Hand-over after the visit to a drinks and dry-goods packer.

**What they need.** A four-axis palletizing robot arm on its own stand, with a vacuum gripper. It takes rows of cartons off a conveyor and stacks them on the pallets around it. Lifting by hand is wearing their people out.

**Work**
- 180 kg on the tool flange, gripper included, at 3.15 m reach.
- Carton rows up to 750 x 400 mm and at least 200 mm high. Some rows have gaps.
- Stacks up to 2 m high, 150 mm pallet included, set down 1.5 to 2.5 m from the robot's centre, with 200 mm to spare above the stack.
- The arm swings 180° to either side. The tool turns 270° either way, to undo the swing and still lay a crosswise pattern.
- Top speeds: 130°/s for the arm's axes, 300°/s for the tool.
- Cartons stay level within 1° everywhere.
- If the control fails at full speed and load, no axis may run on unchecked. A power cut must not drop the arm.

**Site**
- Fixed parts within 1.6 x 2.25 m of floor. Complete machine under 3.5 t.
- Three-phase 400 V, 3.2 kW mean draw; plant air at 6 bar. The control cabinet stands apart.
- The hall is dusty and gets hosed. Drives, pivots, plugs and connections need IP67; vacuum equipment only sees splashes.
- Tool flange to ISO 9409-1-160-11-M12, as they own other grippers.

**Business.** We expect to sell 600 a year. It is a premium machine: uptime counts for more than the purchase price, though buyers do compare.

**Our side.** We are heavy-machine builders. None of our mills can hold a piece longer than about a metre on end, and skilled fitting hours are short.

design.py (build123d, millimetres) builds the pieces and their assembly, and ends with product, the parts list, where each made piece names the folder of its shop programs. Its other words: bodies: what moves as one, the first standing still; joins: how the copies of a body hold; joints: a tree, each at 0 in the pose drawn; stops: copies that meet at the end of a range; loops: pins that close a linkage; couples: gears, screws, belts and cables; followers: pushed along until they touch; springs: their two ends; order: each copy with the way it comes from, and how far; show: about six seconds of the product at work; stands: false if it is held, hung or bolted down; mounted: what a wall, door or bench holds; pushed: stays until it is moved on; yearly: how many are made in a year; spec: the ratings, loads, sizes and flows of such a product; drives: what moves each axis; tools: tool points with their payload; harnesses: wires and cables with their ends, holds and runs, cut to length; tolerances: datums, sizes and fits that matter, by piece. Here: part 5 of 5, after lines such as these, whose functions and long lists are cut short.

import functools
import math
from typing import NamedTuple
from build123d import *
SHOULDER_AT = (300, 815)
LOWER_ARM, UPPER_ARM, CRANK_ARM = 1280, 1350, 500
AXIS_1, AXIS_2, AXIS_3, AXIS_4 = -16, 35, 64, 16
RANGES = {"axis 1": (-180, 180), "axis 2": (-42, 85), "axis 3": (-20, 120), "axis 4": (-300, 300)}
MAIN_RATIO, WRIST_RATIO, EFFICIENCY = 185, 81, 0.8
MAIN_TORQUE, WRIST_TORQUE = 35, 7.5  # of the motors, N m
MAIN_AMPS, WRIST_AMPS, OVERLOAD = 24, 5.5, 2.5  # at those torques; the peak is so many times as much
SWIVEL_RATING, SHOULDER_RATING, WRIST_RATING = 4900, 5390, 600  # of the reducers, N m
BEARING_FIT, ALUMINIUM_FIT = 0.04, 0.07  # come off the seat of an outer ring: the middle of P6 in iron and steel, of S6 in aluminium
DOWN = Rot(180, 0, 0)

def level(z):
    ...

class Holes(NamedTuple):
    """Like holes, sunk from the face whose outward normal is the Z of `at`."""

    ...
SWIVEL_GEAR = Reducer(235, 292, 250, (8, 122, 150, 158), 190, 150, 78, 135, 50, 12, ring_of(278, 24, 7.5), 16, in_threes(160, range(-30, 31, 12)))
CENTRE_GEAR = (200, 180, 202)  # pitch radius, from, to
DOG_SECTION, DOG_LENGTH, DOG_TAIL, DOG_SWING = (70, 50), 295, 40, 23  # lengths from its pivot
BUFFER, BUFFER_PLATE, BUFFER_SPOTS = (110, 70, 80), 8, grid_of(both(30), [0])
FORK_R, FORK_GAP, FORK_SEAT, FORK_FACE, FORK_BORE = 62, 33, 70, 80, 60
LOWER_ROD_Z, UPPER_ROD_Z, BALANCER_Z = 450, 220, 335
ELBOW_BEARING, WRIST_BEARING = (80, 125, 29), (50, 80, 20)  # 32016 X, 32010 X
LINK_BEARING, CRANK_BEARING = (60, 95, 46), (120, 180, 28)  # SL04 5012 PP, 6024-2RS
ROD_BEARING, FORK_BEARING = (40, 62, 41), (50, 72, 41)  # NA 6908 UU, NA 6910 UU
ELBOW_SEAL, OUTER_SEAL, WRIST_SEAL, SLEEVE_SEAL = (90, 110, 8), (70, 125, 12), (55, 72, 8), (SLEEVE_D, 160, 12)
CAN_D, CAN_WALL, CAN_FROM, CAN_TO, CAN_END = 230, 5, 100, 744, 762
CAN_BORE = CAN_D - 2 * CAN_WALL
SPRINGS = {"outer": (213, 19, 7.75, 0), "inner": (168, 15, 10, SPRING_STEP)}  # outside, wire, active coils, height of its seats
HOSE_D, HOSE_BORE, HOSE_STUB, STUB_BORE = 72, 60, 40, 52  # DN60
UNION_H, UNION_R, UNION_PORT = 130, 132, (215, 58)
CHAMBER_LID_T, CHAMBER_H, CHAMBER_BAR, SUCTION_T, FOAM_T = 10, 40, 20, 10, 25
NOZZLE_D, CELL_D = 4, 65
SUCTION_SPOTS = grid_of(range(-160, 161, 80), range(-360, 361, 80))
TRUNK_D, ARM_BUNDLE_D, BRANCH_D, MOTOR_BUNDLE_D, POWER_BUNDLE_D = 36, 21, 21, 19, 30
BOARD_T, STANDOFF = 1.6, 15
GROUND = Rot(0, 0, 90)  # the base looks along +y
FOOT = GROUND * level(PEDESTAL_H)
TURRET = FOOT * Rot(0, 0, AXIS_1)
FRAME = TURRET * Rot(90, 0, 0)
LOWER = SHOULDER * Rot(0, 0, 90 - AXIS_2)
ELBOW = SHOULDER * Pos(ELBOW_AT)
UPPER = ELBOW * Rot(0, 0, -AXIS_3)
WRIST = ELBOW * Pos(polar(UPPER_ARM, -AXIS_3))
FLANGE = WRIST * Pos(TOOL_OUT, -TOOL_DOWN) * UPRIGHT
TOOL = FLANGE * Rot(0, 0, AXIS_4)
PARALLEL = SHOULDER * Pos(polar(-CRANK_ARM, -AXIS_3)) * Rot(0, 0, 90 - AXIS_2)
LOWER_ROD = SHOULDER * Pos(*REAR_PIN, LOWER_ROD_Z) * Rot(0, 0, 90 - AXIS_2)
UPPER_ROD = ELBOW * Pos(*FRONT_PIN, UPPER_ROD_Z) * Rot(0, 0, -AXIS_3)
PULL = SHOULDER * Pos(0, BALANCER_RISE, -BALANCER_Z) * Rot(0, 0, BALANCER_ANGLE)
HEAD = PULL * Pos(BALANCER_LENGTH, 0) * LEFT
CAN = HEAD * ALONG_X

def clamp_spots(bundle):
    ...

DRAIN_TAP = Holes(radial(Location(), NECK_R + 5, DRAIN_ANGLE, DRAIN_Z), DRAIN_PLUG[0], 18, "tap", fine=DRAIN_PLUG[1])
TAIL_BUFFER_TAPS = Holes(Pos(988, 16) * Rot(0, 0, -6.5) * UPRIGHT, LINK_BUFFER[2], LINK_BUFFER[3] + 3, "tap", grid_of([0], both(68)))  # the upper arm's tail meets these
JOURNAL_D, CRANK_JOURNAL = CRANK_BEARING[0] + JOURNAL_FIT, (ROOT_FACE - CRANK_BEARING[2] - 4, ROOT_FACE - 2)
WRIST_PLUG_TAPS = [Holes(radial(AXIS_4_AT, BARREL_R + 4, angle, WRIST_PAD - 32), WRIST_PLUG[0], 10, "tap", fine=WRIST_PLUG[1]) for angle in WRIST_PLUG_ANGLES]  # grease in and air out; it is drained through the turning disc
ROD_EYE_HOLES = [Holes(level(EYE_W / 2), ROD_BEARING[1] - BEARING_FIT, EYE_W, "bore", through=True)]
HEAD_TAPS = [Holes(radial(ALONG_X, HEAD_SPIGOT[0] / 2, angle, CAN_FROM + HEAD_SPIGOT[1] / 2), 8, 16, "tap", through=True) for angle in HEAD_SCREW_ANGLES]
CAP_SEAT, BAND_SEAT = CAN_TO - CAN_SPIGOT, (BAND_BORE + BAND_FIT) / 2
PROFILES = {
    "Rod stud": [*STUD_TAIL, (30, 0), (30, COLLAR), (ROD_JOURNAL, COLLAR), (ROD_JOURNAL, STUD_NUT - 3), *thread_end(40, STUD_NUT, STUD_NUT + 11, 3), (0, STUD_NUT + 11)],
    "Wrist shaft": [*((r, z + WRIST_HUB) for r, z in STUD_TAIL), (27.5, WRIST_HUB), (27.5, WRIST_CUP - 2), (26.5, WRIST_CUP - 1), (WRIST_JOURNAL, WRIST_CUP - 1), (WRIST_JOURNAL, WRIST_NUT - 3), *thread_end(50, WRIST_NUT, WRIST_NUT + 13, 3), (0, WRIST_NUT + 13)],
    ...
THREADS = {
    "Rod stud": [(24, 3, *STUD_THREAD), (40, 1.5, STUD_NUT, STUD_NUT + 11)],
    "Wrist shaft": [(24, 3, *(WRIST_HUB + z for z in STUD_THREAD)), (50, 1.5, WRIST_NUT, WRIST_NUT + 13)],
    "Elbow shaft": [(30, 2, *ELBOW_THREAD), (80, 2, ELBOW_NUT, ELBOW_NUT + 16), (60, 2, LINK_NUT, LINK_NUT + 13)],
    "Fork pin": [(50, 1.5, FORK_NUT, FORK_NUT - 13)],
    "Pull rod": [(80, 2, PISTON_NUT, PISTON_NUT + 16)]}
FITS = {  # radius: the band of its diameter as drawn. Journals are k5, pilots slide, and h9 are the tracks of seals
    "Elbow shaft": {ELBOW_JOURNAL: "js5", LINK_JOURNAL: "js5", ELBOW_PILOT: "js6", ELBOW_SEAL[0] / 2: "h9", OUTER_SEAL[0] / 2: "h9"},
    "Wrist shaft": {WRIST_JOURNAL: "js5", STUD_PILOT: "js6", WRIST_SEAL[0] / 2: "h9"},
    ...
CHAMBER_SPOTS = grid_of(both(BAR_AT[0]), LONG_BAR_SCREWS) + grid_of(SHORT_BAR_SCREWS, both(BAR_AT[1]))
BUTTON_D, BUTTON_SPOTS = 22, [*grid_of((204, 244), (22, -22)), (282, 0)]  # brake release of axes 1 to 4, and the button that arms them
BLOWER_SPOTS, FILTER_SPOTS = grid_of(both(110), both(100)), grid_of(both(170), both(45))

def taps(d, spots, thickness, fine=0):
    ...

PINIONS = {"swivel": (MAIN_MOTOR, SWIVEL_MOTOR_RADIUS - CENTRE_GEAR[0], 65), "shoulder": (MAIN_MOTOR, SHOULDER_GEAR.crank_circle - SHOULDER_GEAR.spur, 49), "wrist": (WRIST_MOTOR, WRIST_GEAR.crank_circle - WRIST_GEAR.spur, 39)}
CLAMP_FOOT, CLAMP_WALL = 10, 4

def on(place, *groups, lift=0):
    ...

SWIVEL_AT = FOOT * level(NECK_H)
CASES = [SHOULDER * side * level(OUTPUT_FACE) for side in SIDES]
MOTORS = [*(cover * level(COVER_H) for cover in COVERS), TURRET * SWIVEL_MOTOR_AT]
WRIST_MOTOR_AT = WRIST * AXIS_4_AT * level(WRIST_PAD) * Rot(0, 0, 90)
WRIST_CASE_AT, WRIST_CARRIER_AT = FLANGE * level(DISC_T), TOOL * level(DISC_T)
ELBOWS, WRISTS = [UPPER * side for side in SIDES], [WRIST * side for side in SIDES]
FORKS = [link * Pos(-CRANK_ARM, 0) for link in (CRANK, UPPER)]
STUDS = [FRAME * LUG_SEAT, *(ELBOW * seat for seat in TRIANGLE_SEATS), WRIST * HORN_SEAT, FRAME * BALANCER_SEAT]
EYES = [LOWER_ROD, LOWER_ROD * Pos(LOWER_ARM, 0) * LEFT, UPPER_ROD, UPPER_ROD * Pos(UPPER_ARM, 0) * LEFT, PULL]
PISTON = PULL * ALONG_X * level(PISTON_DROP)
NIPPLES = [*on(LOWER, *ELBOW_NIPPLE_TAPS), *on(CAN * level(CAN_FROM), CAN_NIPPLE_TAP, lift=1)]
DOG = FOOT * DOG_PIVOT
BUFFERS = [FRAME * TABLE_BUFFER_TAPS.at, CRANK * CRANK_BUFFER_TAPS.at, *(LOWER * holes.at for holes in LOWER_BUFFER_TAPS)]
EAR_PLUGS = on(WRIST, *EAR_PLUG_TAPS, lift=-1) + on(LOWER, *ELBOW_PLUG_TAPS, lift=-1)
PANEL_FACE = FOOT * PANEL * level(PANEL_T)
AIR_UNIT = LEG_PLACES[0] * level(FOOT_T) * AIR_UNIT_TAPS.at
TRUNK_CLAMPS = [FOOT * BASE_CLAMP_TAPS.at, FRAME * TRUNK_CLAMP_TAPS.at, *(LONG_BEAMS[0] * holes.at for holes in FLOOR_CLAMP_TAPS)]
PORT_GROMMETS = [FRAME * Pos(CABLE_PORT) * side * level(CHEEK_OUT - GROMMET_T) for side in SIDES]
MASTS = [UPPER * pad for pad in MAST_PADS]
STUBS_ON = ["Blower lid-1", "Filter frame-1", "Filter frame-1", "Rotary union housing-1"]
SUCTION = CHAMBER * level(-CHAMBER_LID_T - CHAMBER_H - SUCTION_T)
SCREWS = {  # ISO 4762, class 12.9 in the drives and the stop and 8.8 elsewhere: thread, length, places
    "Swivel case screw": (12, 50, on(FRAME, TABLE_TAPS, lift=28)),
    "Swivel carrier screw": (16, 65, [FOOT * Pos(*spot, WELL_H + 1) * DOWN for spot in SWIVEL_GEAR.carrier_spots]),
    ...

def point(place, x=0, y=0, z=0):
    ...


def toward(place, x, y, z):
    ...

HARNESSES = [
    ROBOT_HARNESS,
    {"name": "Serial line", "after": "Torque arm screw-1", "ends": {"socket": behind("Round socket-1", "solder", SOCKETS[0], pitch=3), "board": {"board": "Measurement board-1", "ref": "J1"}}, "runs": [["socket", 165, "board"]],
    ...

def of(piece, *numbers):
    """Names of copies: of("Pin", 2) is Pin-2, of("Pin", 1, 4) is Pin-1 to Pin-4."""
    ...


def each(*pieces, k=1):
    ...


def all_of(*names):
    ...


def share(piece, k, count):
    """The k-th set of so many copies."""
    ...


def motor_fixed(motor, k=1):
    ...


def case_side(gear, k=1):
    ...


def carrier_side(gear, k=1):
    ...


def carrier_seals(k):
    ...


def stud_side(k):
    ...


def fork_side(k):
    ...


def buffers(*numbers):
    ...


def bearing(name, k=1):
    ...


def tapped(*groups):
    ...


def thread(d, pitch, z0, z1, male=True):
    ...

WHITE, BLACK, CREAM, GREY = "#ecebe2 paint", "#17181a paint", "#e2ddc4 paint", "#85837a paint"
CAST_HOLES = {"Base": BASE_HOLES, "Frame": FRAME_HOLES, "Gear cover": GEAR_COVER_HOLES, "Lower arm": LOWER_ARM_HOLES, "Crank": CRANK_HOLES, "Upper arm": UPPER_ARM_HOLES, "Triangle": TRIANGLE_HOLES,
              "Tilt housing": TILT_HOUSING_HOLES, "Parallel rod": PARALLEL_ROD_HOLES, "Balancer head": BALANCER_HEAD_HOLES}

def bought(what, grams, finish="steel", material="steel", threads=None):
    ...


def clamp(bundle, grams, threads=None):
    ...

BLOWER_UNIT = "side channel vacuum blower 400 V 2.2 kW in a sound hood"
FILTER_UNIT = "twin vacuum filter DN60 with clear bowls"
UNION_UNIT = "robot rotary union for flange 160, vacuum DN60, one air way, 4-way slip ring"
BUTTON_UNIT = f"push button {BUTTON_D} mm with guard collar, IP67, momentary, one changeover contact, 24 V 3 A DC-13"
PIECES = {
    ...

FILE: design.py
    "Hose cuff": bought(f"screw-on cuff for suction hose DN{HOSE_BORE}", 60, "brown plastic", "rubber"), "Hose clip": bought("worm-drive hose clip 60 to 80 x 12, DIN 3017", 30, "steel", "stainless steel 304"),
    "Release button": bought(BUTTON_UNIT, 38, "steel", "stainless steel 304", [thread(BUTTON_D, 1, 0, -16)]), "Release button plunger": bought(BUTTON_UNIT, 3, "black plastic", "PA6"),
    "Button nut": bought(f"hex lock nut M{BUTTON_D}x1, {BUTTON_D + 4} across flats, 3 high", 5, "nickel", "brass", [thread(BUTTON_D, 1, 0, 3, False)]),
    "Earth bar": bought("earth bar with 7 screw terminals to 10 mm2, on two feet", 120, "brass", "brass"),
    "Screen clamp": bought(f"hinged EMC screen clamp {POWER_BUNDLE_D} mm", 60, "aluminium", "aluminium"),
    "Standoff": bought("hexagon standoff M3 x 15, male and female", 3, "brass", "brass", [thread(3, 0.5, 0, -6), thread(3, 0.5, STANDOFF, STANDOFF - 7, False)]),
    "Trunk clamp": clamp(TRUNK_D, 35), "Branch clamp": clamp(BRANCH_D, 18), "Wrist clamp": clamp(ARM_BUNDLE_D, 20), "Hose clamp": clamp(HOSE_D, 60),
    "Arm clamp": bought(f"hinged cable clamp {ARM_BUNDLE_D} mm with tapped foot", 45, "aluminium", "aluminium", tapped(taps(6, clamp_spots(ARM_BUNDLE_D), CLAMP_FOOT))),
    "Power socket": bought("heavy-duty bulkhead socket, size 24B, modular, 24 contacts and a leading earth contact on its frame, 500 V, 40 A for the main motors and 16 A for the rest", 380, GREY, "aluminium"),
    "Round socket": bought("M23 panel socket, 8 contacts, 630 V", 60, "nickel", "brass", [thread(20, 1.5, 0, -12)]),
    "Air inlet": bought("bulkhead push-in fitting 10 mm, M20x1.5", 55, "nickel", "brass", [thread(20, 1.5, 0, -12)]),
    "Socket nut": bought("hex lock nut M20x1.5, 24 across flats, 3 high", 5, "nickel", "brass", [thread(20, 1.5, 0, 3, False)]),
    "Backup battery": bought("lithium backup battery pack 7.2 V 17 Ah with lead", 230, "blue plastic", "ABS"),
    "Air service unit": bought("air shut-off valve and regulator, 6 bar, boxed", 1300, CREAM, "aluminium"),
    "Blower": bought(BLOWER_UNIT, 42000, BLACK, "aluminium", tapped(Holes(DOWN, 10, 18, "tap", BLOWER_SPOTS))), "Blower lid": bought(BLOWER_UNIT, 4000, "aluminium", "aluminium"),
    "Filter frame": bought(FILTER_UNIT, 11000, "aluminium", "aluminium", tapped(Holes(DOWN, 10, 18, "tap", FILTER_SPOTS))),
    "Filter bowl": bought(FILTER_UNIT, 900, "clear", "PC"), "Filter cartridge": bought(FILTER_UNIT, 500, "#a39a88 plastic", "paper"),
    "Rotary union housing": bought(UNION_UNIT, 4300, BLACK, "aluminium"), "Rotary union hub": bought(UNION_UNIT, 9000, BLACK, "aluminium"),
    "Vacuum valve": bought("vacuum reversing valve DN60, air-piloted, coil 24 V 3 W", 4200, "dark grey paint", "aluminium"),
    "Vacuum switch": bought("vacuum switch 24 V, M10x1", 90, "steel", "stainless steel 304", [thread(10, 1, 0, -8)])}

BODIES = {
    "base": ["Base-1"],
    "stop dog": ["Stop dog-1"],
    "centre gear": ["Centre gear-1"],
    "frame": [*each("Frame", "Stop block", "Swivel O-ring", "Sleeve seal", "Vacuum bracket", "Blower shelf", "Filter deck", "Blower", "Blower lid", "Filter frame"), *case_side("Swivel"), *buffers(1), *of("Gusset", 1, 4),
              "Stop dowel-1", *of("Drain coupling", 1, 2), *of("Hose cuff", 1, 3), *of("Hose clip", 1, 3),
              *(copy for k in (1, 2) for copy in case_side("Shoulder", k) + each("Gear cover", "Cover O-ring", "Filter bowl", "Filter cartridge", "Branch clamp", "Port grommet", k=k)), *of("Oil plug", 1, 4),
              *(copy for k in (1, 2, 3) for copy in motor_fixed("Main", k) + of("Motor O-ring", k)), *stud_side(1), *stud_side(5), "Trunk clamp-2", *of("Cable clamp screw", 3, 8),
              *all_of("Swivel case screw", "Stop block screw", "Cover screw", "Motor screw", "Bracket screw with thread lock", "Unit screw")],
    "rotor 1": ["Main motor rotor-3", "Swivel pinion-1", "Pinion screw with thread lock-3"],
    "rotor 2": each("Main motor rotor", "Shoulder pinion", "Pinion screw with thread lock", k=2),
    "rotor 3": each("Main motor rotor", "Shoulder pinion", "Pinion screw with thread lock"),
    "rotor 4": ["Wrist motor rotor-1", "Wrist pinion-1", "Pinion screw with thread lock-4"],
    "lower arm": ["Lower arm-1", "Crank bearing outer-1", *carrier_side("Shoulder", 2), *carrier_seals(2), *share("Shoulder carrier screw", 2, 12), *of("Arm clamp screw", 1, 4), *buffers(3, 4, 5), *of("Link buffer", 1, 2), *of("Grease nipple", 1, 2), *of("Ear plug", 3, 4),
                  *(copy for k in (1, 2) for copy in each("Elbow seal", "Elbow bearing outer", "Outer elbow seal", "Arm clamp", k=k))],
    "crank": ["Crank-1", "Crank bearing inner-1", *carrier_side("Shoulder"), *carrier_seals(1), *share("Shoulder carrier screw", 1, 12), *fork_side(1), *buffers(2)],
    "parallel rod": ["Parallel rod-1", *of("Fork bearing outer", 1, 2)],
    "upper arm": [*each("Upper arm", "Cable guard", "Hose mast", "Tail bracket", "Link spacer"), "Link bearing inner-3", *of("Hose clamp", 1, 3), *fork_side(2), *of("Arm clamp", 3, 4), *of("Arm clamp screw", 5, 8), *all_of("Mast screw with thread lock", "Hose clamp screw"),
                  *(copy for k in (1, 2) for copy in each("Elbow shaft", "Elbow bearing inner", "Elbow nut", "Link bearing inner", "Link nut", "Wrist shaft", "Wrist bearing inner", "Wrist nut", k=k))],
    "triangle": [*each("Triangle", "Link bearing outer", "Link cap"), "Link bearing outer-3", *stud_side(2), *stud_side(3)],
    "lower rod": ["Lower rod tube-1", *of("Rod eye", 1, 2), *of("Rod bearing outer", 1, 2)],
    "upper rod": ["Upper rod tube-1", *of("Rod eye", 3, 4), *of("Rod bearing outer", 3, 4)],
    "balancer": [*each("Balancer head", "Balancer tube", "Balancer cap", "Guide ring", "Clamp ring", "Outer spring", "Inner spring"), *each("Link bearing outer", "Link cap", k=2), *all_of("Head screw with thread lock", "Clamp ring screw"), *of("Vent", 2, 3), "Grease nipple-3"],
    "pull rod": [*each("Pull rod", "Rod plug", "Piston", "Guide band", "Piston nut"), *each("Rod eye", "Rod bearing outer", k=5)],
    "tilt housing": [*each("Tilt housing", "Wrist O-ring", "Flange O-ring", "Wrist clamp", "Rotary union housing"), *case_side("Wrist"), *motor_fixed("Wrist"), *stud_side(4), *of("Cable clamp screw", 9, 10), *each("Hose cuff", "Hose clip", k=4),
                     *(copy for k in (1, 2) for copy in each("Wrist seal", "Wrist bearing outer", "Wrist cap", "Grease plug", "Ear plug", "Torque arm shim", k=k)), *all_of("Wrist motor screw", "Wrist case screw", "Torque arm screw")],
    "tool": [*each("Turning disc", "Rotary union hub", "Adapter plate", "Chamber lid", "Suction plate", "Foam pad", "Vacuum valve", "Valve O-ring", "Vacuum switch"), *carrier_side("Wrist"), *of("Duct O-ring", 1, 2), *of("Tool dowel", 1, 2), *of("Gripper post", 1, 4),
             "Grease plug-3", *of("Long bar", 1, 2), *of("Short bar", 1, 2), *of("Chamber washer", 1, len(CHAMBER_SPOTS)), *all_of("Disc screw with thread lock", "Tool screw", "Post screw", "Valve screw", "Chamber screw")]}


def joined(how, *pairs):
    return [[a, b, how] for a, b in pairs]


# Studs and stub shafts are screwed in with thread lock; the balancer head's spigot, the chamber's faces and the screws through its lid get sealant. Neither is listed as a join
JOINS = [
    *joined("weld",  # MAG fillet and butt welds
            *((f"Pedestal leg-{k}", other) for k in range(1, 5) for other in (f"Foot plate-{k}", "Pedestal top-1", *share("Long beam", (k + 1) // 2, 2), *share("End beam", 2 - k % 2, 2))),
            *((f"Cross beam-{k}", other) for k in (1, 2) for other in ("Long beam-1", "Long beam-3", "Pedestal top-1")), *((f"{beam}-{k}", "Pedestal top-1") for beam in ("Long beam", "End beam") for k in (1, 3)),
            *((f"Gusset-{k}", other) for k in range(1, 5) for other in ("Vacuum bracket-1", "Blower shelf-1" if k < 3 else "Filter deck-1")), ("Blower shelf-1", "Vacuum bracket-1"), ("Filter deck-1", "Vacuum bracket-1"),
            *zip(of("Rod eye", 1, 5), each("Lower rod tube", "Lower rod tube", "Upper rod tube", "Upper rod tube", "Rod plug")), ("Rod plug-1", "Pull rod-1"), ("Balancer cap-1", "Balancer tube-1")),
    *joined("press", ("Crank bearing inner-1", "Crank-1"), ("Link bearing outer-3", "Triangle-1"), ("Sleeve seal-1", "Frame-1"), ("Guide band-1", "Piston-1"),
            ("Stop pin-1", "Base-1"), ("Stop dowel-1", "Frame-1"), ("Tool dowel-1", "Turning disc-1"), ("Tool dowel-2", "Rotary union hub-1"),
            *zip(of("Hose cuff", 1, 4), STUBS_ON),
            *(each("Rod bearing outer", "Rod eye", k=k) for k in range(1, 6)), ("Tunnel grommet-1", "Base-1"), ("Cable guard-1", "Upper arm-1"),
            ("Sleeve O-ring-1", "Cable sleeve-1"),  # stretched into its groove
            *(pair for k, hub, fork in ((1, "Triangle-1", "Crank-1"), (2, "Balancer head-1", "Upper arm-1")) for pair in (
                *((copy, "Lower arm-1") for copy in each("Elbow seal", "Elbow bearing outer", "Outer elbow seal", k=k)), *((copy, "Tilt housing-1") for copy in each("Wrist seal", "Wrist bearing outer", "Wrist cap", k=k)),
                *((copy, hub) for copy in each("Link bearing outer", "Link cap", k=k)), (f"Fork bearing outer-{k}", "Parallel rod-1"), (f"Fork pin-{k}", fork),
                (f"Port grommet-{k}", "Frame-1"), (f"Guide pin-{k}", "Pedestal top-1")))),
    *joined("clamp", *zip(of("Hose clip", 1, 4), of("Hose cuff", 1, 4))),
    *joined("glue", ("Foam pad-1", "Suction plate-1"), ("Lid gasket-1", "Base-1"), ("Panel gasket-1", "Base-1"))]


def hinge(name, on_body, moves, place, way=1, **more):
    return {"name": name, "type": "hinge", "on": on_body, "moves": moves, "at": point(place), "axis": toward(place, 0, 0, way), **more}


def travel(axis, pose):
    return [end - pose for end in RANGES[axis]]


def loop(a, b, place):
    return {"between": [a, b], "at": point(place), "axis": toward(place, 0, 0, 1)}

JOINTS = [
    hinge("axis 1", "base", "frame", SWIVEL_AT, range=travel("axis 1", AXIS_1)),
    hinge("axis 2", "frame", "lower arm", CASES[1], range=travel("axis 2", AXIS_2), after={"axis 3": 22 - AXIS_3}),
    hinge("axis 3", "frame", "crank", CASES[0], -1, range=travel("axis 3", AXIS_3), after={"axis 2": 50 - AXIS_2}),
    hinge("elbow", "lower arm", "upper arm", ELBOW, -1),
    hinge("wrist pivot", "upper arm", "tilt housing", WRIST, -1),
    hinge("axis 4", "tilt housing", "tool", WRIST_CASE_AT, range=travel("axis 4", AXIS_4)),
    hinge("crank pin", "crank", "parallel rod", PARALLEL),
    hinge("triangle pivot", "upper arm", "triangle", ELBOW * level(BALANCER_Z)),
    hinge("lower rod pin", "frame", "lower rod", LOWER_ROD),
    hinge("upper rod pin", "triangle", "upper rod", UPPER_ROD),
    hinge("balancer pin", "frame", "pull rod", PULL),
    {"name": "balancer stroke", "type": "slide", "on": "pull rod", "moves": "balancer", "at": point(CAN, 0, 0, CAN_TO), "axis": toward(PULL, 1, 0, 0)},
    hinge("stop dog", "base", "stop dog", DOG, -1, range=[0, 2 * DOG_SWING], holds_by="load"),  # it leans on one end of its pocket until the stop block throws it over
    hinge("centre gear", "base", "centre gear", SWIVEL_AT * level(SWIVEL_GEAR.height)),
    *(hinge(f"rotor {axis}", "frame", f"rotor {axis}", at) for axis, at in zip((3, 2, 1), MOTORS)),
    hinge("rotor 4", "tilt housing", "rotor 4", WRIST_MOTOR_AT)]
MAIN_OUTPUT, WRIST_OUTPUT = MAIN_TORQUE * MAIN_RATIO * EFFICIENCY, WRIST_TORQUE * WRIST_RATIO * EFFICIENCY
SPUR_RATIO = CENTRE_GEAR[0] / PINIONS["swivel"][1]
COUPLES = [{"follows": follows, "drive": drive, "ratio": ratio, "between": between, "unit": True} for follows, drive, ratio, between in (
    ("centre gear", "axis 1", 1 + MAIN_RATIO / SPUR_RATIO, ["Centre gear-1", "Swivel pinion-1"]),  # it turns the case through the crankshafts and discs
    ("rotor 1", "axis 1", -MAIN_RATIO, ["Swivel pinion-1", "Centre gear-1"]),
    ("rotor 2", "axis 2", MAIN_RATIO, ["Shoulder pinion-2", "Shoulder reducer crankshaft-4"]),
    ("rotor 3", "axis 3", -MAIN_RATIO, ["Shoulder pinion-1", "Shoulder reducer crankshaft-1"]),
    ("rotor 4", "axis 4", WRIST_RATIO, ["Wrist pinion-1", "Wrist reducer crankshaft-1"]))]


def put(copies, place=Location(), distance=60, way=(0, 0, 1)):
    """A step: the copies come from `way` of the place; a negative distance turns that round."""
    return {"put": [copies] if isinstance(copies, str) else copies, "from": toward(place, *(math.copysign(1, distance) * v for v in way)), "travel": abs(distance)}


def screw_in(name, first=1, last=None):
    _, length, places = SCREWS[name]
    return put(of(name, first, last or len(places)), places[first - 1], length + 10)


def group(name, first, *steps):
    return {"group": name, "steps": [{"put": [first] if isinstance(first, str) else first}, *steps]}


def motor_steps(motor, k, at, pinion, o_ring, pinion_screw):
    name = f"{motor.lower()} motor {k}"
    return [group(name, [*motor_fixed(motor, k), f"{motor} motor rotor-{k}"], put(o_ring, at, -70), put(pinion, at, -50), screw_in("Pinion screw with thread lock", pinion_screw, pinion_screw)), put("@" + name, at, 90)]


def shoulder_steps(k):
    at = CASES[k - 1]
    return [group(f"reducer {k}", case_side("Shoulder", k) + carrier_side("Shoulder", k), put(carrier_seals(k), at, -20)), put(f"@reducer {k}", at, 160),
            screw_in("Shoulder carrier screw", 12 * k - 11, 12 * k), put(f"Cover O-ring-{k}", at), put(f"Gear cover-{k}", at),
            screw_in("Cover screw", 24 * k - 23, 24 * k), put(each("Oil plug", "Drain coupling", k=k), at), *motor_steps("Main", k, MOTORS[k - 1], f"Shoulder pinion-{k}", f"Motor O-ring-{k}", k), screw_in("Motor screw", 4 * k - 3, 4 * k)]


def pivot_steps(joint, places, lid, distance):
    return [put(copies, at, distance) for k, at in enumerate(places, 1) for copies in (f"{joint} shaft-{k}", f"{joint} seal-{k}", bearing(joint, k), f"{joint} nut-{k}", f"{lid}-{k}")]


def rod_steps(name, tube, place, k):
    ends, at = (k, k + 1), STUDS[k - 1]
    return [group(name, tube, put(f"Rod eye-{k}", place, -40, (1, 0, 0)), put(f"Rod eye-{k + 1}", place, 40, (1, 0, 0)), *(put(bearing("Rod", end), at) for end in ends))]


def stud_in(k):
    return [put(f"Rod stud-{k}", STUDS[k - 1], 50), put(f"Rod washer-{2 * k - 1}", STUDS[k - 1], 70)]


def stud_shut(k):
    return [put(f"Rod washer-{2 * k}", STUDS[k - 1], 25), put(f"Rod nut-{k}", STUDS[k - 1], 20)]


def link_shut(k):
    return [put(copies, ELBOWS[k - 1], 80) for copies in (bearing("Link", 3) if k == 1 else "Link spacer-1", bearing("Link", k), f"Link nut-{k}", f"Link cap-{k}")]


def buffer_on(*numbers):
    return [step for k in numbers for step in (put(f"Buffer-{k}", BUFFERS[k - 1]), screw_in("Buffer screw with thread lock", 2 * k - 1, 2 * k) | {"travel": BUFFER[2] + 30})]


def lead_in(copies, place, *moves):
    return {"put": copies, "path": [toward(place, *move) for move in moves]}


def arm_clamp(k, link, *moves):
    """The clamp is led in through the arm's nearest opening."""
    return [lead_in([f"Arm clamp-{k}"], link, *moves), screw_in("Arm clamp screw", 2 * k - 1, 2 * k)]


X_WAY, Y_WAY = (1, 0, 0), (0, 1, 0)
ROBOT_STEPS = [
    group("base", "Base-1", put("Drain plug-1", FOOT * DRAIN_TAP.at), put("Stop dog-1", distance=160), put("Stop pin-1", DOG, -120)),
    group("sleeve", "Cable sleeve-1", put("Sleeve O-ring-1", distance=260)),
    put("Swivel O-ring-1"), put("Frame-1", distance=100), screw_in("Swivel case screw"), put("Stop dowel-1", distance=-60), put("Stop block-1", distance=-100), screw_in("Stop block screw"),
    put("@sleeve", distance=-300), put("Drain O-ring-1", distance=-20), put("@base", distance=-250), screw_in("Swivel carrier screw"), screw_in("Sleeve screw"), put("Sleeve seal-1"),
    *buffer_on(1), put(of("Oil plug", 3, 4)), *motor_steps("Main", 3, MOTORS[2], "Swivel pinion-1", "Motor O-ring-3", 3), screw_in("Motor screw", 9, 12),
    lead_in(["Tunnel grommet-1"], FOOT, (-32, 0, 0), (0, 0, 30), (-60, 0, 0), (0, 0, 200)), *(put(f"Port grommet-{k}", at) for k, at in enumerate(PORT_GROMMETS, 1)),
    put(["Trunk clamp-2", *of("Branch clamp", 1, 2)]), put("Trunk clamp-1", distance=200), screw_in("Cable clamp screw", 1, 8),
    group("crank", "Crank-1", put(bearing("Crank"), LOWER, -60), *buffer_on(2)),
    group("lower arm", "Lower arm-1", *arm_clamp(1, LOWER, (0, 0, -110), (-700, 0, 0)), *arm_clamp(2, LOWER, (0, 8, -110), (600, 0, 0)),
          *buffer_on(3, 4, 5), put(of("Link buffer", 1, 2), LOWER * TAIL_BUFFER_TAPS.at), put(of("Grease nipple", 1, 2), NIPPLES[0]), *(put(f"Ear plug-{k}", EAR_PLUGS[k - 1]) for k in (3, 4)), put("@crank", LOWER, 400)),
    put("@lower arm", FRAME, 500, Y_WAY), *shoulder_steps(2), *shoulder_steps(1),
    group("upper arm", "Upper arm-1", *arm_clamp(3, UPPER, (0, 0, -55), (200, -12, 0), (0, 0, 150)), *arm_clamp(4, UPPER, (0, 0, -40), (100, -25, 0), (0, 150, 0)), put("Cable guard-1", UPPER, way=Y_WAY)),
    put("@upper arm", LOWER, 300, X_WAY), *pivot_steps("Elbow", ELBOWS, "Outer elbow seal", 280),
    group("parallel rod", "Parallel rod-1", put(bearing("Fork", 1), PARALLEL), put(bearing("Fork", 2), PARALLEL), put(["Fork washer-1", "Fork washer-3"], PARALLEL), put(["Fork washer-2", "Fork washer-4"], PARALLEL, -60)),
    put("@parallel rod", UPPER, -150, X_WAY), put(of("Fork pin", 1, 2), UPPER, 180), put(of("Fork sleeve", 1, 2), UPPER, -70), put(of("Fork nut", 1, 2), UPPER, -30),
    group("flange", "Turning disc-1", put("Tool dowel-1", distance=-30)),
    group("wrist", "Tilt housing-1", put("Wrist O-ring-1", distance=-40), put(case_side("Wrist") + carrier_side("Wrist"), distance=-80), screw_in("Wrist case screw"), put("Grease plug-3", distance=-30),
          put(of("Ear plug", 1, 2)), put("@flange", distance=-30), screw_in("Disc screw with thread lock"),
          put("Wrist clamp-1"), screw_in("Cable clamp screw", 9, 10), *stud_in(4), *(put(f"Grease plug-{k}", at) for k, at in enumerate(on(WRIST, *WRIST_PLUG_TAPS), 1))),
    put("@wrist", UPPER, 200, X_WAY), *pivot_steps("Wrist", WRISTS, "Wrist cap", 120), *motor_steps("Wrist", 1, WRIST_MOTOR_AT, "Wrist pinion-1", "Flange O-ring-1", 4), screw_in("Wrist motor screw"),
    *rod_steps("upper rod", "Upper rod tube-1", UPPER_ROD, 3), put("@upper rod", WRIST, 80), *stud_shut(4),
    group("triangle", "Triangle-1", *stud_in(2), *stud_in(3)), put("@triangle", ELBOW, 120), *link_shut(1), *stud_shut(3),
    *stud_in(1), *rod_steps("lower rod", "Lower rod tube-1", LOWER_ROD, 1), put("@lower rod", ELBOW, 80), *stud_shut(1), *stud_shut(2),
    group("can", "Balancer tube-1", put("Balancer cap-1", CAN)), group("piston", "Piston-1", put("Guide band-1", PISTON, 20)),
    group("balancer", "Pull rod-1", put("Rod plug-1", CAN), put("Rod eye-5", CAN), put(bearing("Rod", 5), PULL), put("Clamp ring-1", CAN, -600), put("Guide ring-1", CAN, -600), put("@can", CAN, -600), screw_in("Clamp ring screw"),
          put(["Outer spring-1", "Inner spring-1"], CAN, -600), put("@piston", CAN, -150), put("Piston nut-1", CAN, -120), put("Balancer head-1", CAN, -40),  # while a press draws the piston away from it
          *(screw_in("Head screw with thread lock", k, k) for k in range(1, len(HEAD_TAPS) + 1)), put("Grease nipple-3", NIPPLES[2])),
    *stud_in(5), put("@balancer", HEAD, 120), *link_shut(2), *stud_shut(5), put(of("Vent", 2, 3), CAN, -20),
    put(of("Standoff", 1, 8)), put(each("Measurement board", "Brake board", "Backup battery", "Earth bar", "Screen clamp"), distance=220), put(of("Earth washer", 1, 2)),
    screw_in("Board screw"), screw_in("Battery screw"), screw_in("Earth screw"), screw_in("Screen clamp screw"), put("Panel gasket-1", PANEL_FACE, 130),
    group("vacuum unit", "Vacuum bracket-1", put(of("Gusset", 1, 4), TURRET, way=Y_WAY), put("Blower shelf-1", TURRET, way=Y_WAY), put("Filter deck-1"), put(each("Blower", "Blower lid")),
          put(["Filter frame-1", *of("Filter bowl", 1, 2), *of("Filter cartridge", 1, 2)]), screw_in("Unit screw")),
    put("@vacuum unit", TURRET, 400, Y_WAY), screw_in("Bracket screw with thread lock"), put(each("Hose mast", "Tail bracket"), MASTS[0]), screw_in("Mast screw with thread lock"), put(of("Hose clamp", 1, 3), MASTS[0]), screw_in("Hose clamp screw"),
    group("union", each("Rotary union housing", "Rotary union hub"), put(["Tool dowel-2", "Duct O-ring-1"], distance=-30)),
    put("@union", distance=-150), put(of("Torque arm shim", 1, 2), distance=40), screw_in("Torque arm screw"),
    group("panel", "Connector plate-1", put(["Power socket-1", "Air inlet-1", "Vent-1", *of("Round socket", 1, 2), *of("Release button", 1, 5), *of("Release button plunger", 1, 5)], PANEL_FACE),
          put([*of("Socket nut", 1, 3), *of("Button nut", 1, 5), "Earth washer-3"], PANEL_FACE, -40), screw_in("Socket screw"), screw_in("Bond screw")),
    put("@panel", PANEL_FACE, 130), screw_in("Panel screw"), put("Lid gasket-1"), put("Box lid-1"), screw_in("Lid screw"), put("Bottom cover-1", distance=-40), screw_in("Bottom screw")]
ORDER = [  # the robot is built and wired on a stand that is open from below, and then meets its pedestal
    {"put": of("Foot plate", 1, 4)}, put(of("Pedestal leg", 1, 4)), put(of("Long beam", 1, 4), GROUND, 200, X_WAY), put(of("End beam", 1, 4), GROUND, 200, Y_WAY), put(of("Cross beam", 1, 2), distance=200),
    put("Pedestal top-1"), put(of("Guide pin", 1, 2)), put("Air service unit-1", AIR_UNIT), screw_in("Air unit screw"), put(of("Trunk clamp", 3, 4), TRUNK_CLAMPS[2]), screw_in("Floor clamp screw"),
    group("robot", [*case_side("Swivel"), *carrier_side("Swivel"), "Centre gear-1"], *ROBOT_STEPS),
    put("@robot"), *(lead_in(of(piece, 1, 8)[k::2], FOOT, (0, 0, 150), (150, way, 0)) for piece in ("Base washer", "Base bolt") for k, way in enumerate((400, -400))),
    put(of("Hose cuff", 1, 4)), put(of("Hose clip", 1, 4)), put("Adapter plate-1", distance=-40), screw_in("Tool screw"),
    group("gripper", "Chamber lid-1", put(of("Gripper post", 1, 4)), screw_in("Post screw", 1, 4), put(of("Long bar", 1, 2), distance=-40), put(of("Short bar", 1, 2), distance=-60), put("Suction plate-1", distance=-40),
          put(of("Chamber washer", 1, len(CHAMBER_SPOTS))), screw_in("Chamber screw"), put("Foam pad-1", distance=-40), put("Duct O-ring-2"), put(each("Vacuum valve", "Vacuum switch")), screw_in("Valve screw"), put("Valve O-ring-1")),
    put("@gripper", distance=-60), screw_in("Post screw", 5, 8)]


IN_LINE = {"Frame": [SHOULDER_AT], "Lower arm": [(0, 0), (LOWER_ARM, 0)], "Crank": [(0, 0)], "Upper arm": [(0, 0), (UPPER_ARM, 0)], "Tilt housing": [(0, 0)]}  # axes whose seats are finished in one holding
RING_SEATS = [size[1] - BEARING_FIT for size in (ELBOW_BEARING, LINK_BEARING, ROD_BEARING, FORK_BEARING)] + [WRIST_BEARING[1] - ALUMINIUM_FIT]
COAXIAL, JOURNAL_POSITION = 0.06, 0.08  # of honed seats, and of the crank's milled journal, whose bearing floats and has C4 clearance
PIN_POSITION, FORK_POSITION = 0.1, 0.2  # the corners of the levelling loops, which so keep the tool level within 0.1 degrees, and of the drive loop
POSITIONS = dict.fromkeys((ROD_BEARING[0], *RING_SEATS[1:3]), PIN_POSITION) | dict.fromkeys((FORK_BORE, RING_SEATS[3]), FORK_POSITION)


def seats_on(name, axis):
    """The seats of bearings, reducers and shafts on one of a casting's pivots."""
    return [holes for holes in CAST_HOLES[name] if holes.kind == "bore" and math.dist(point(holes.at)[:2], axis) < 0.01 and holes.d not in (ELBOW_SEAL[1], WRIST_SEAL[1])]


def seats(name, groups):
    """The bored seats of a piece, for its drawing. A ring's seat is drawn at the middle of its band."""
    lined = [holes for axis in IN_LINE.get(name, []) for holes in seats_on(name, axis)]
    features = [{"at": point(at, 0, 0, -holes.depth / 2), "d": holes.d, "size": "JS6" if holes.d in RING_SEATS else "H8" if holes.d > 100 and holes not in lined else "H7", "ra": 1.6, **({"position": COAXIAL} if holes in lined else {"position": POSITIONS[holes.d]} if holes.d in POSITIONS else {})}
                for holes in groups if holes.kind == "bore" for at in holes.places()]
    journal = [{"at": [0, 0, sum(CRANK_JOURNAL) / 2], "d": JOURNAL_D, "size": "js7", "ra": 1.6, "position": JOURNAL_POSITION}] if name == "Crank" else []
    return {"general": "ISO 2768-mK", "features": features + journal}


def lands(name, bands):
    """The fitted diameters of a turned piece, for its drawing."""
    profile, ra = PROFILES[name], 0.8 if name in THREADS or name == "Cable sleeve" else 1.6
    return {"general": "ISO 2768-mK", "features": [{"at": [0, 0, (a[1] + b[1]) / 2], "d": 2 * a[0], "size": bands[a[0]], "ra": ra} for a, b in zip(profile, profile[1:] + profile[:1]) if a[0] == b[0] and a[0] in bands]}


def rod_centres(length):
    return {"general": "ISO 2768-mK", "features": [], "note": f"both eyes are bored in one holding after welding, {length} +-{PIN_POSITION} apart"}


product = {
    "name": "Four-axis palletizing robot arm",
    "yearly": 600,
    "pieces": PIECES,
    "bodies": BODIES,
    "joins": JOINS,
    "joints": JOINTS,
    "loops": [loop("parallel rod", "upper arm", FORKS[1]), loop("lower rod", "triangle", EYES[1]), loop("upper rod", "tilt housing", EYES[3]), loop("balancer", "upper arm", HEAD)],
    "couples": COUPLES,
    "followers": [{"joint": "stop dog", "between": ["Stop dog-1", "Stop block-1"], "pushed": True}],
    "stops": [{"joint": "stop dog", "at": at, "between": ["Stop dog-1", "Base-1"]} for at in (0, 2 * DOG_SWING)],
    "springs": [{"copy": f"{name.title()} spring-1", "from": ["pull rod", point(PISTON, 0, 0, -step)], "to": ["balancer", point(CAN, 0, 0, CAP_SEAT - step)]} for name, (*_, step) in SPRINGS.items()],
    # With the full payload, axis 2 holds 4380 N m at most beside its balancer, and axis 3 holds 3260 N m; the rods lead the tool's moment into the frame.
    # The rated torque of axes 1 to 3 holds to 49 degrees a second; their top speed is reached within a move, on the motors' overload
    "drives": [{"joint": f"axis {axis}", "by": [f"{motor} motor stator-{k}", f"{motor} motor rotor-{k}"], "rated": rated, "peak": OVERLOAD * rated, "speed": speed, "brake": True}
               for axis, motor, k, rated, speed in ((1, "Main", 3, min(MAIN_OUTPUT, SWIVEL_RATING), 130), (2, "Main", 2, min(MAIN_OUTPUT, SHOULDER_RATING), 130),
                                                    (3, "Main", 1, min(MAIN_OUTPUT, SHOULDER_RATING), 130), (4, "Wrist", 1, min(WRIST_OUTPUT, WRIST_RATING), 300))],
    "tools": [{"on": "Turning disc-1", "at": point(TOOL), "payload_kg": 180}],
    "harnesses": HARNESSES,
    "order": ORDER,
    "show": [{"move": {"axis 2": -25, "axis 3": -45}, "seconds": 1.2},
             {"move": {"axis 1": 100, "axis 4": -160}, "seconds": 1.4},
             {"move": {"axis 2": 20, "axis 3": -22}, "seconds": 1},
             {"move": {"axis 2": -35, "axis 3": -55, "axis 4": 150}, "seconds": 1.4},
             {"move": {"axis 1": 0, "axis 2": 0, "axis 3": 0, "axis 4": 0}, "seconds": 1.4}],
    "tolerances": {**{name: seats(name, holes) for name, holes in {**CAST_HOLES, "Rod eye": ROD_EYE_HOLES}.items()},
                   **{name: lands(name, bands) for name, bands in FITS.items()}, "Lower rod tube": rod_centres(LOWER_ARM), "Upper rod tube": rod_centres(UPPER_ARM),
                   "Balancer tube": {"general": "ISO 2768-mK", "features": [{"at": [0, 0, (CAN_TO - CAN_FROM) / 2], "d": CAN_BORE, "size": "H8", "ra": 0.4}]}},
    "stands": False,
    "mounted": of("Foot plate", 1, 4),  # by sixteen M20 anchors inside a fenced cell; anchors and fence are the site's
    "spec": {"grams": 2850000, "volts": 400, "watts": 3200,
             "ip": 67,
             "flows": [{"of": "air", "bar": 0.25, "in": point(SUCTION, *SUCTION_SPOTS[24], SUCTION_T / 2), "out": point(FLANGE, 10, UNION_PORT[0] + 10, UNION_PORT[1] - 10), "bore": NOZZLE_D}]}}  # 0.25 bar below the air round it
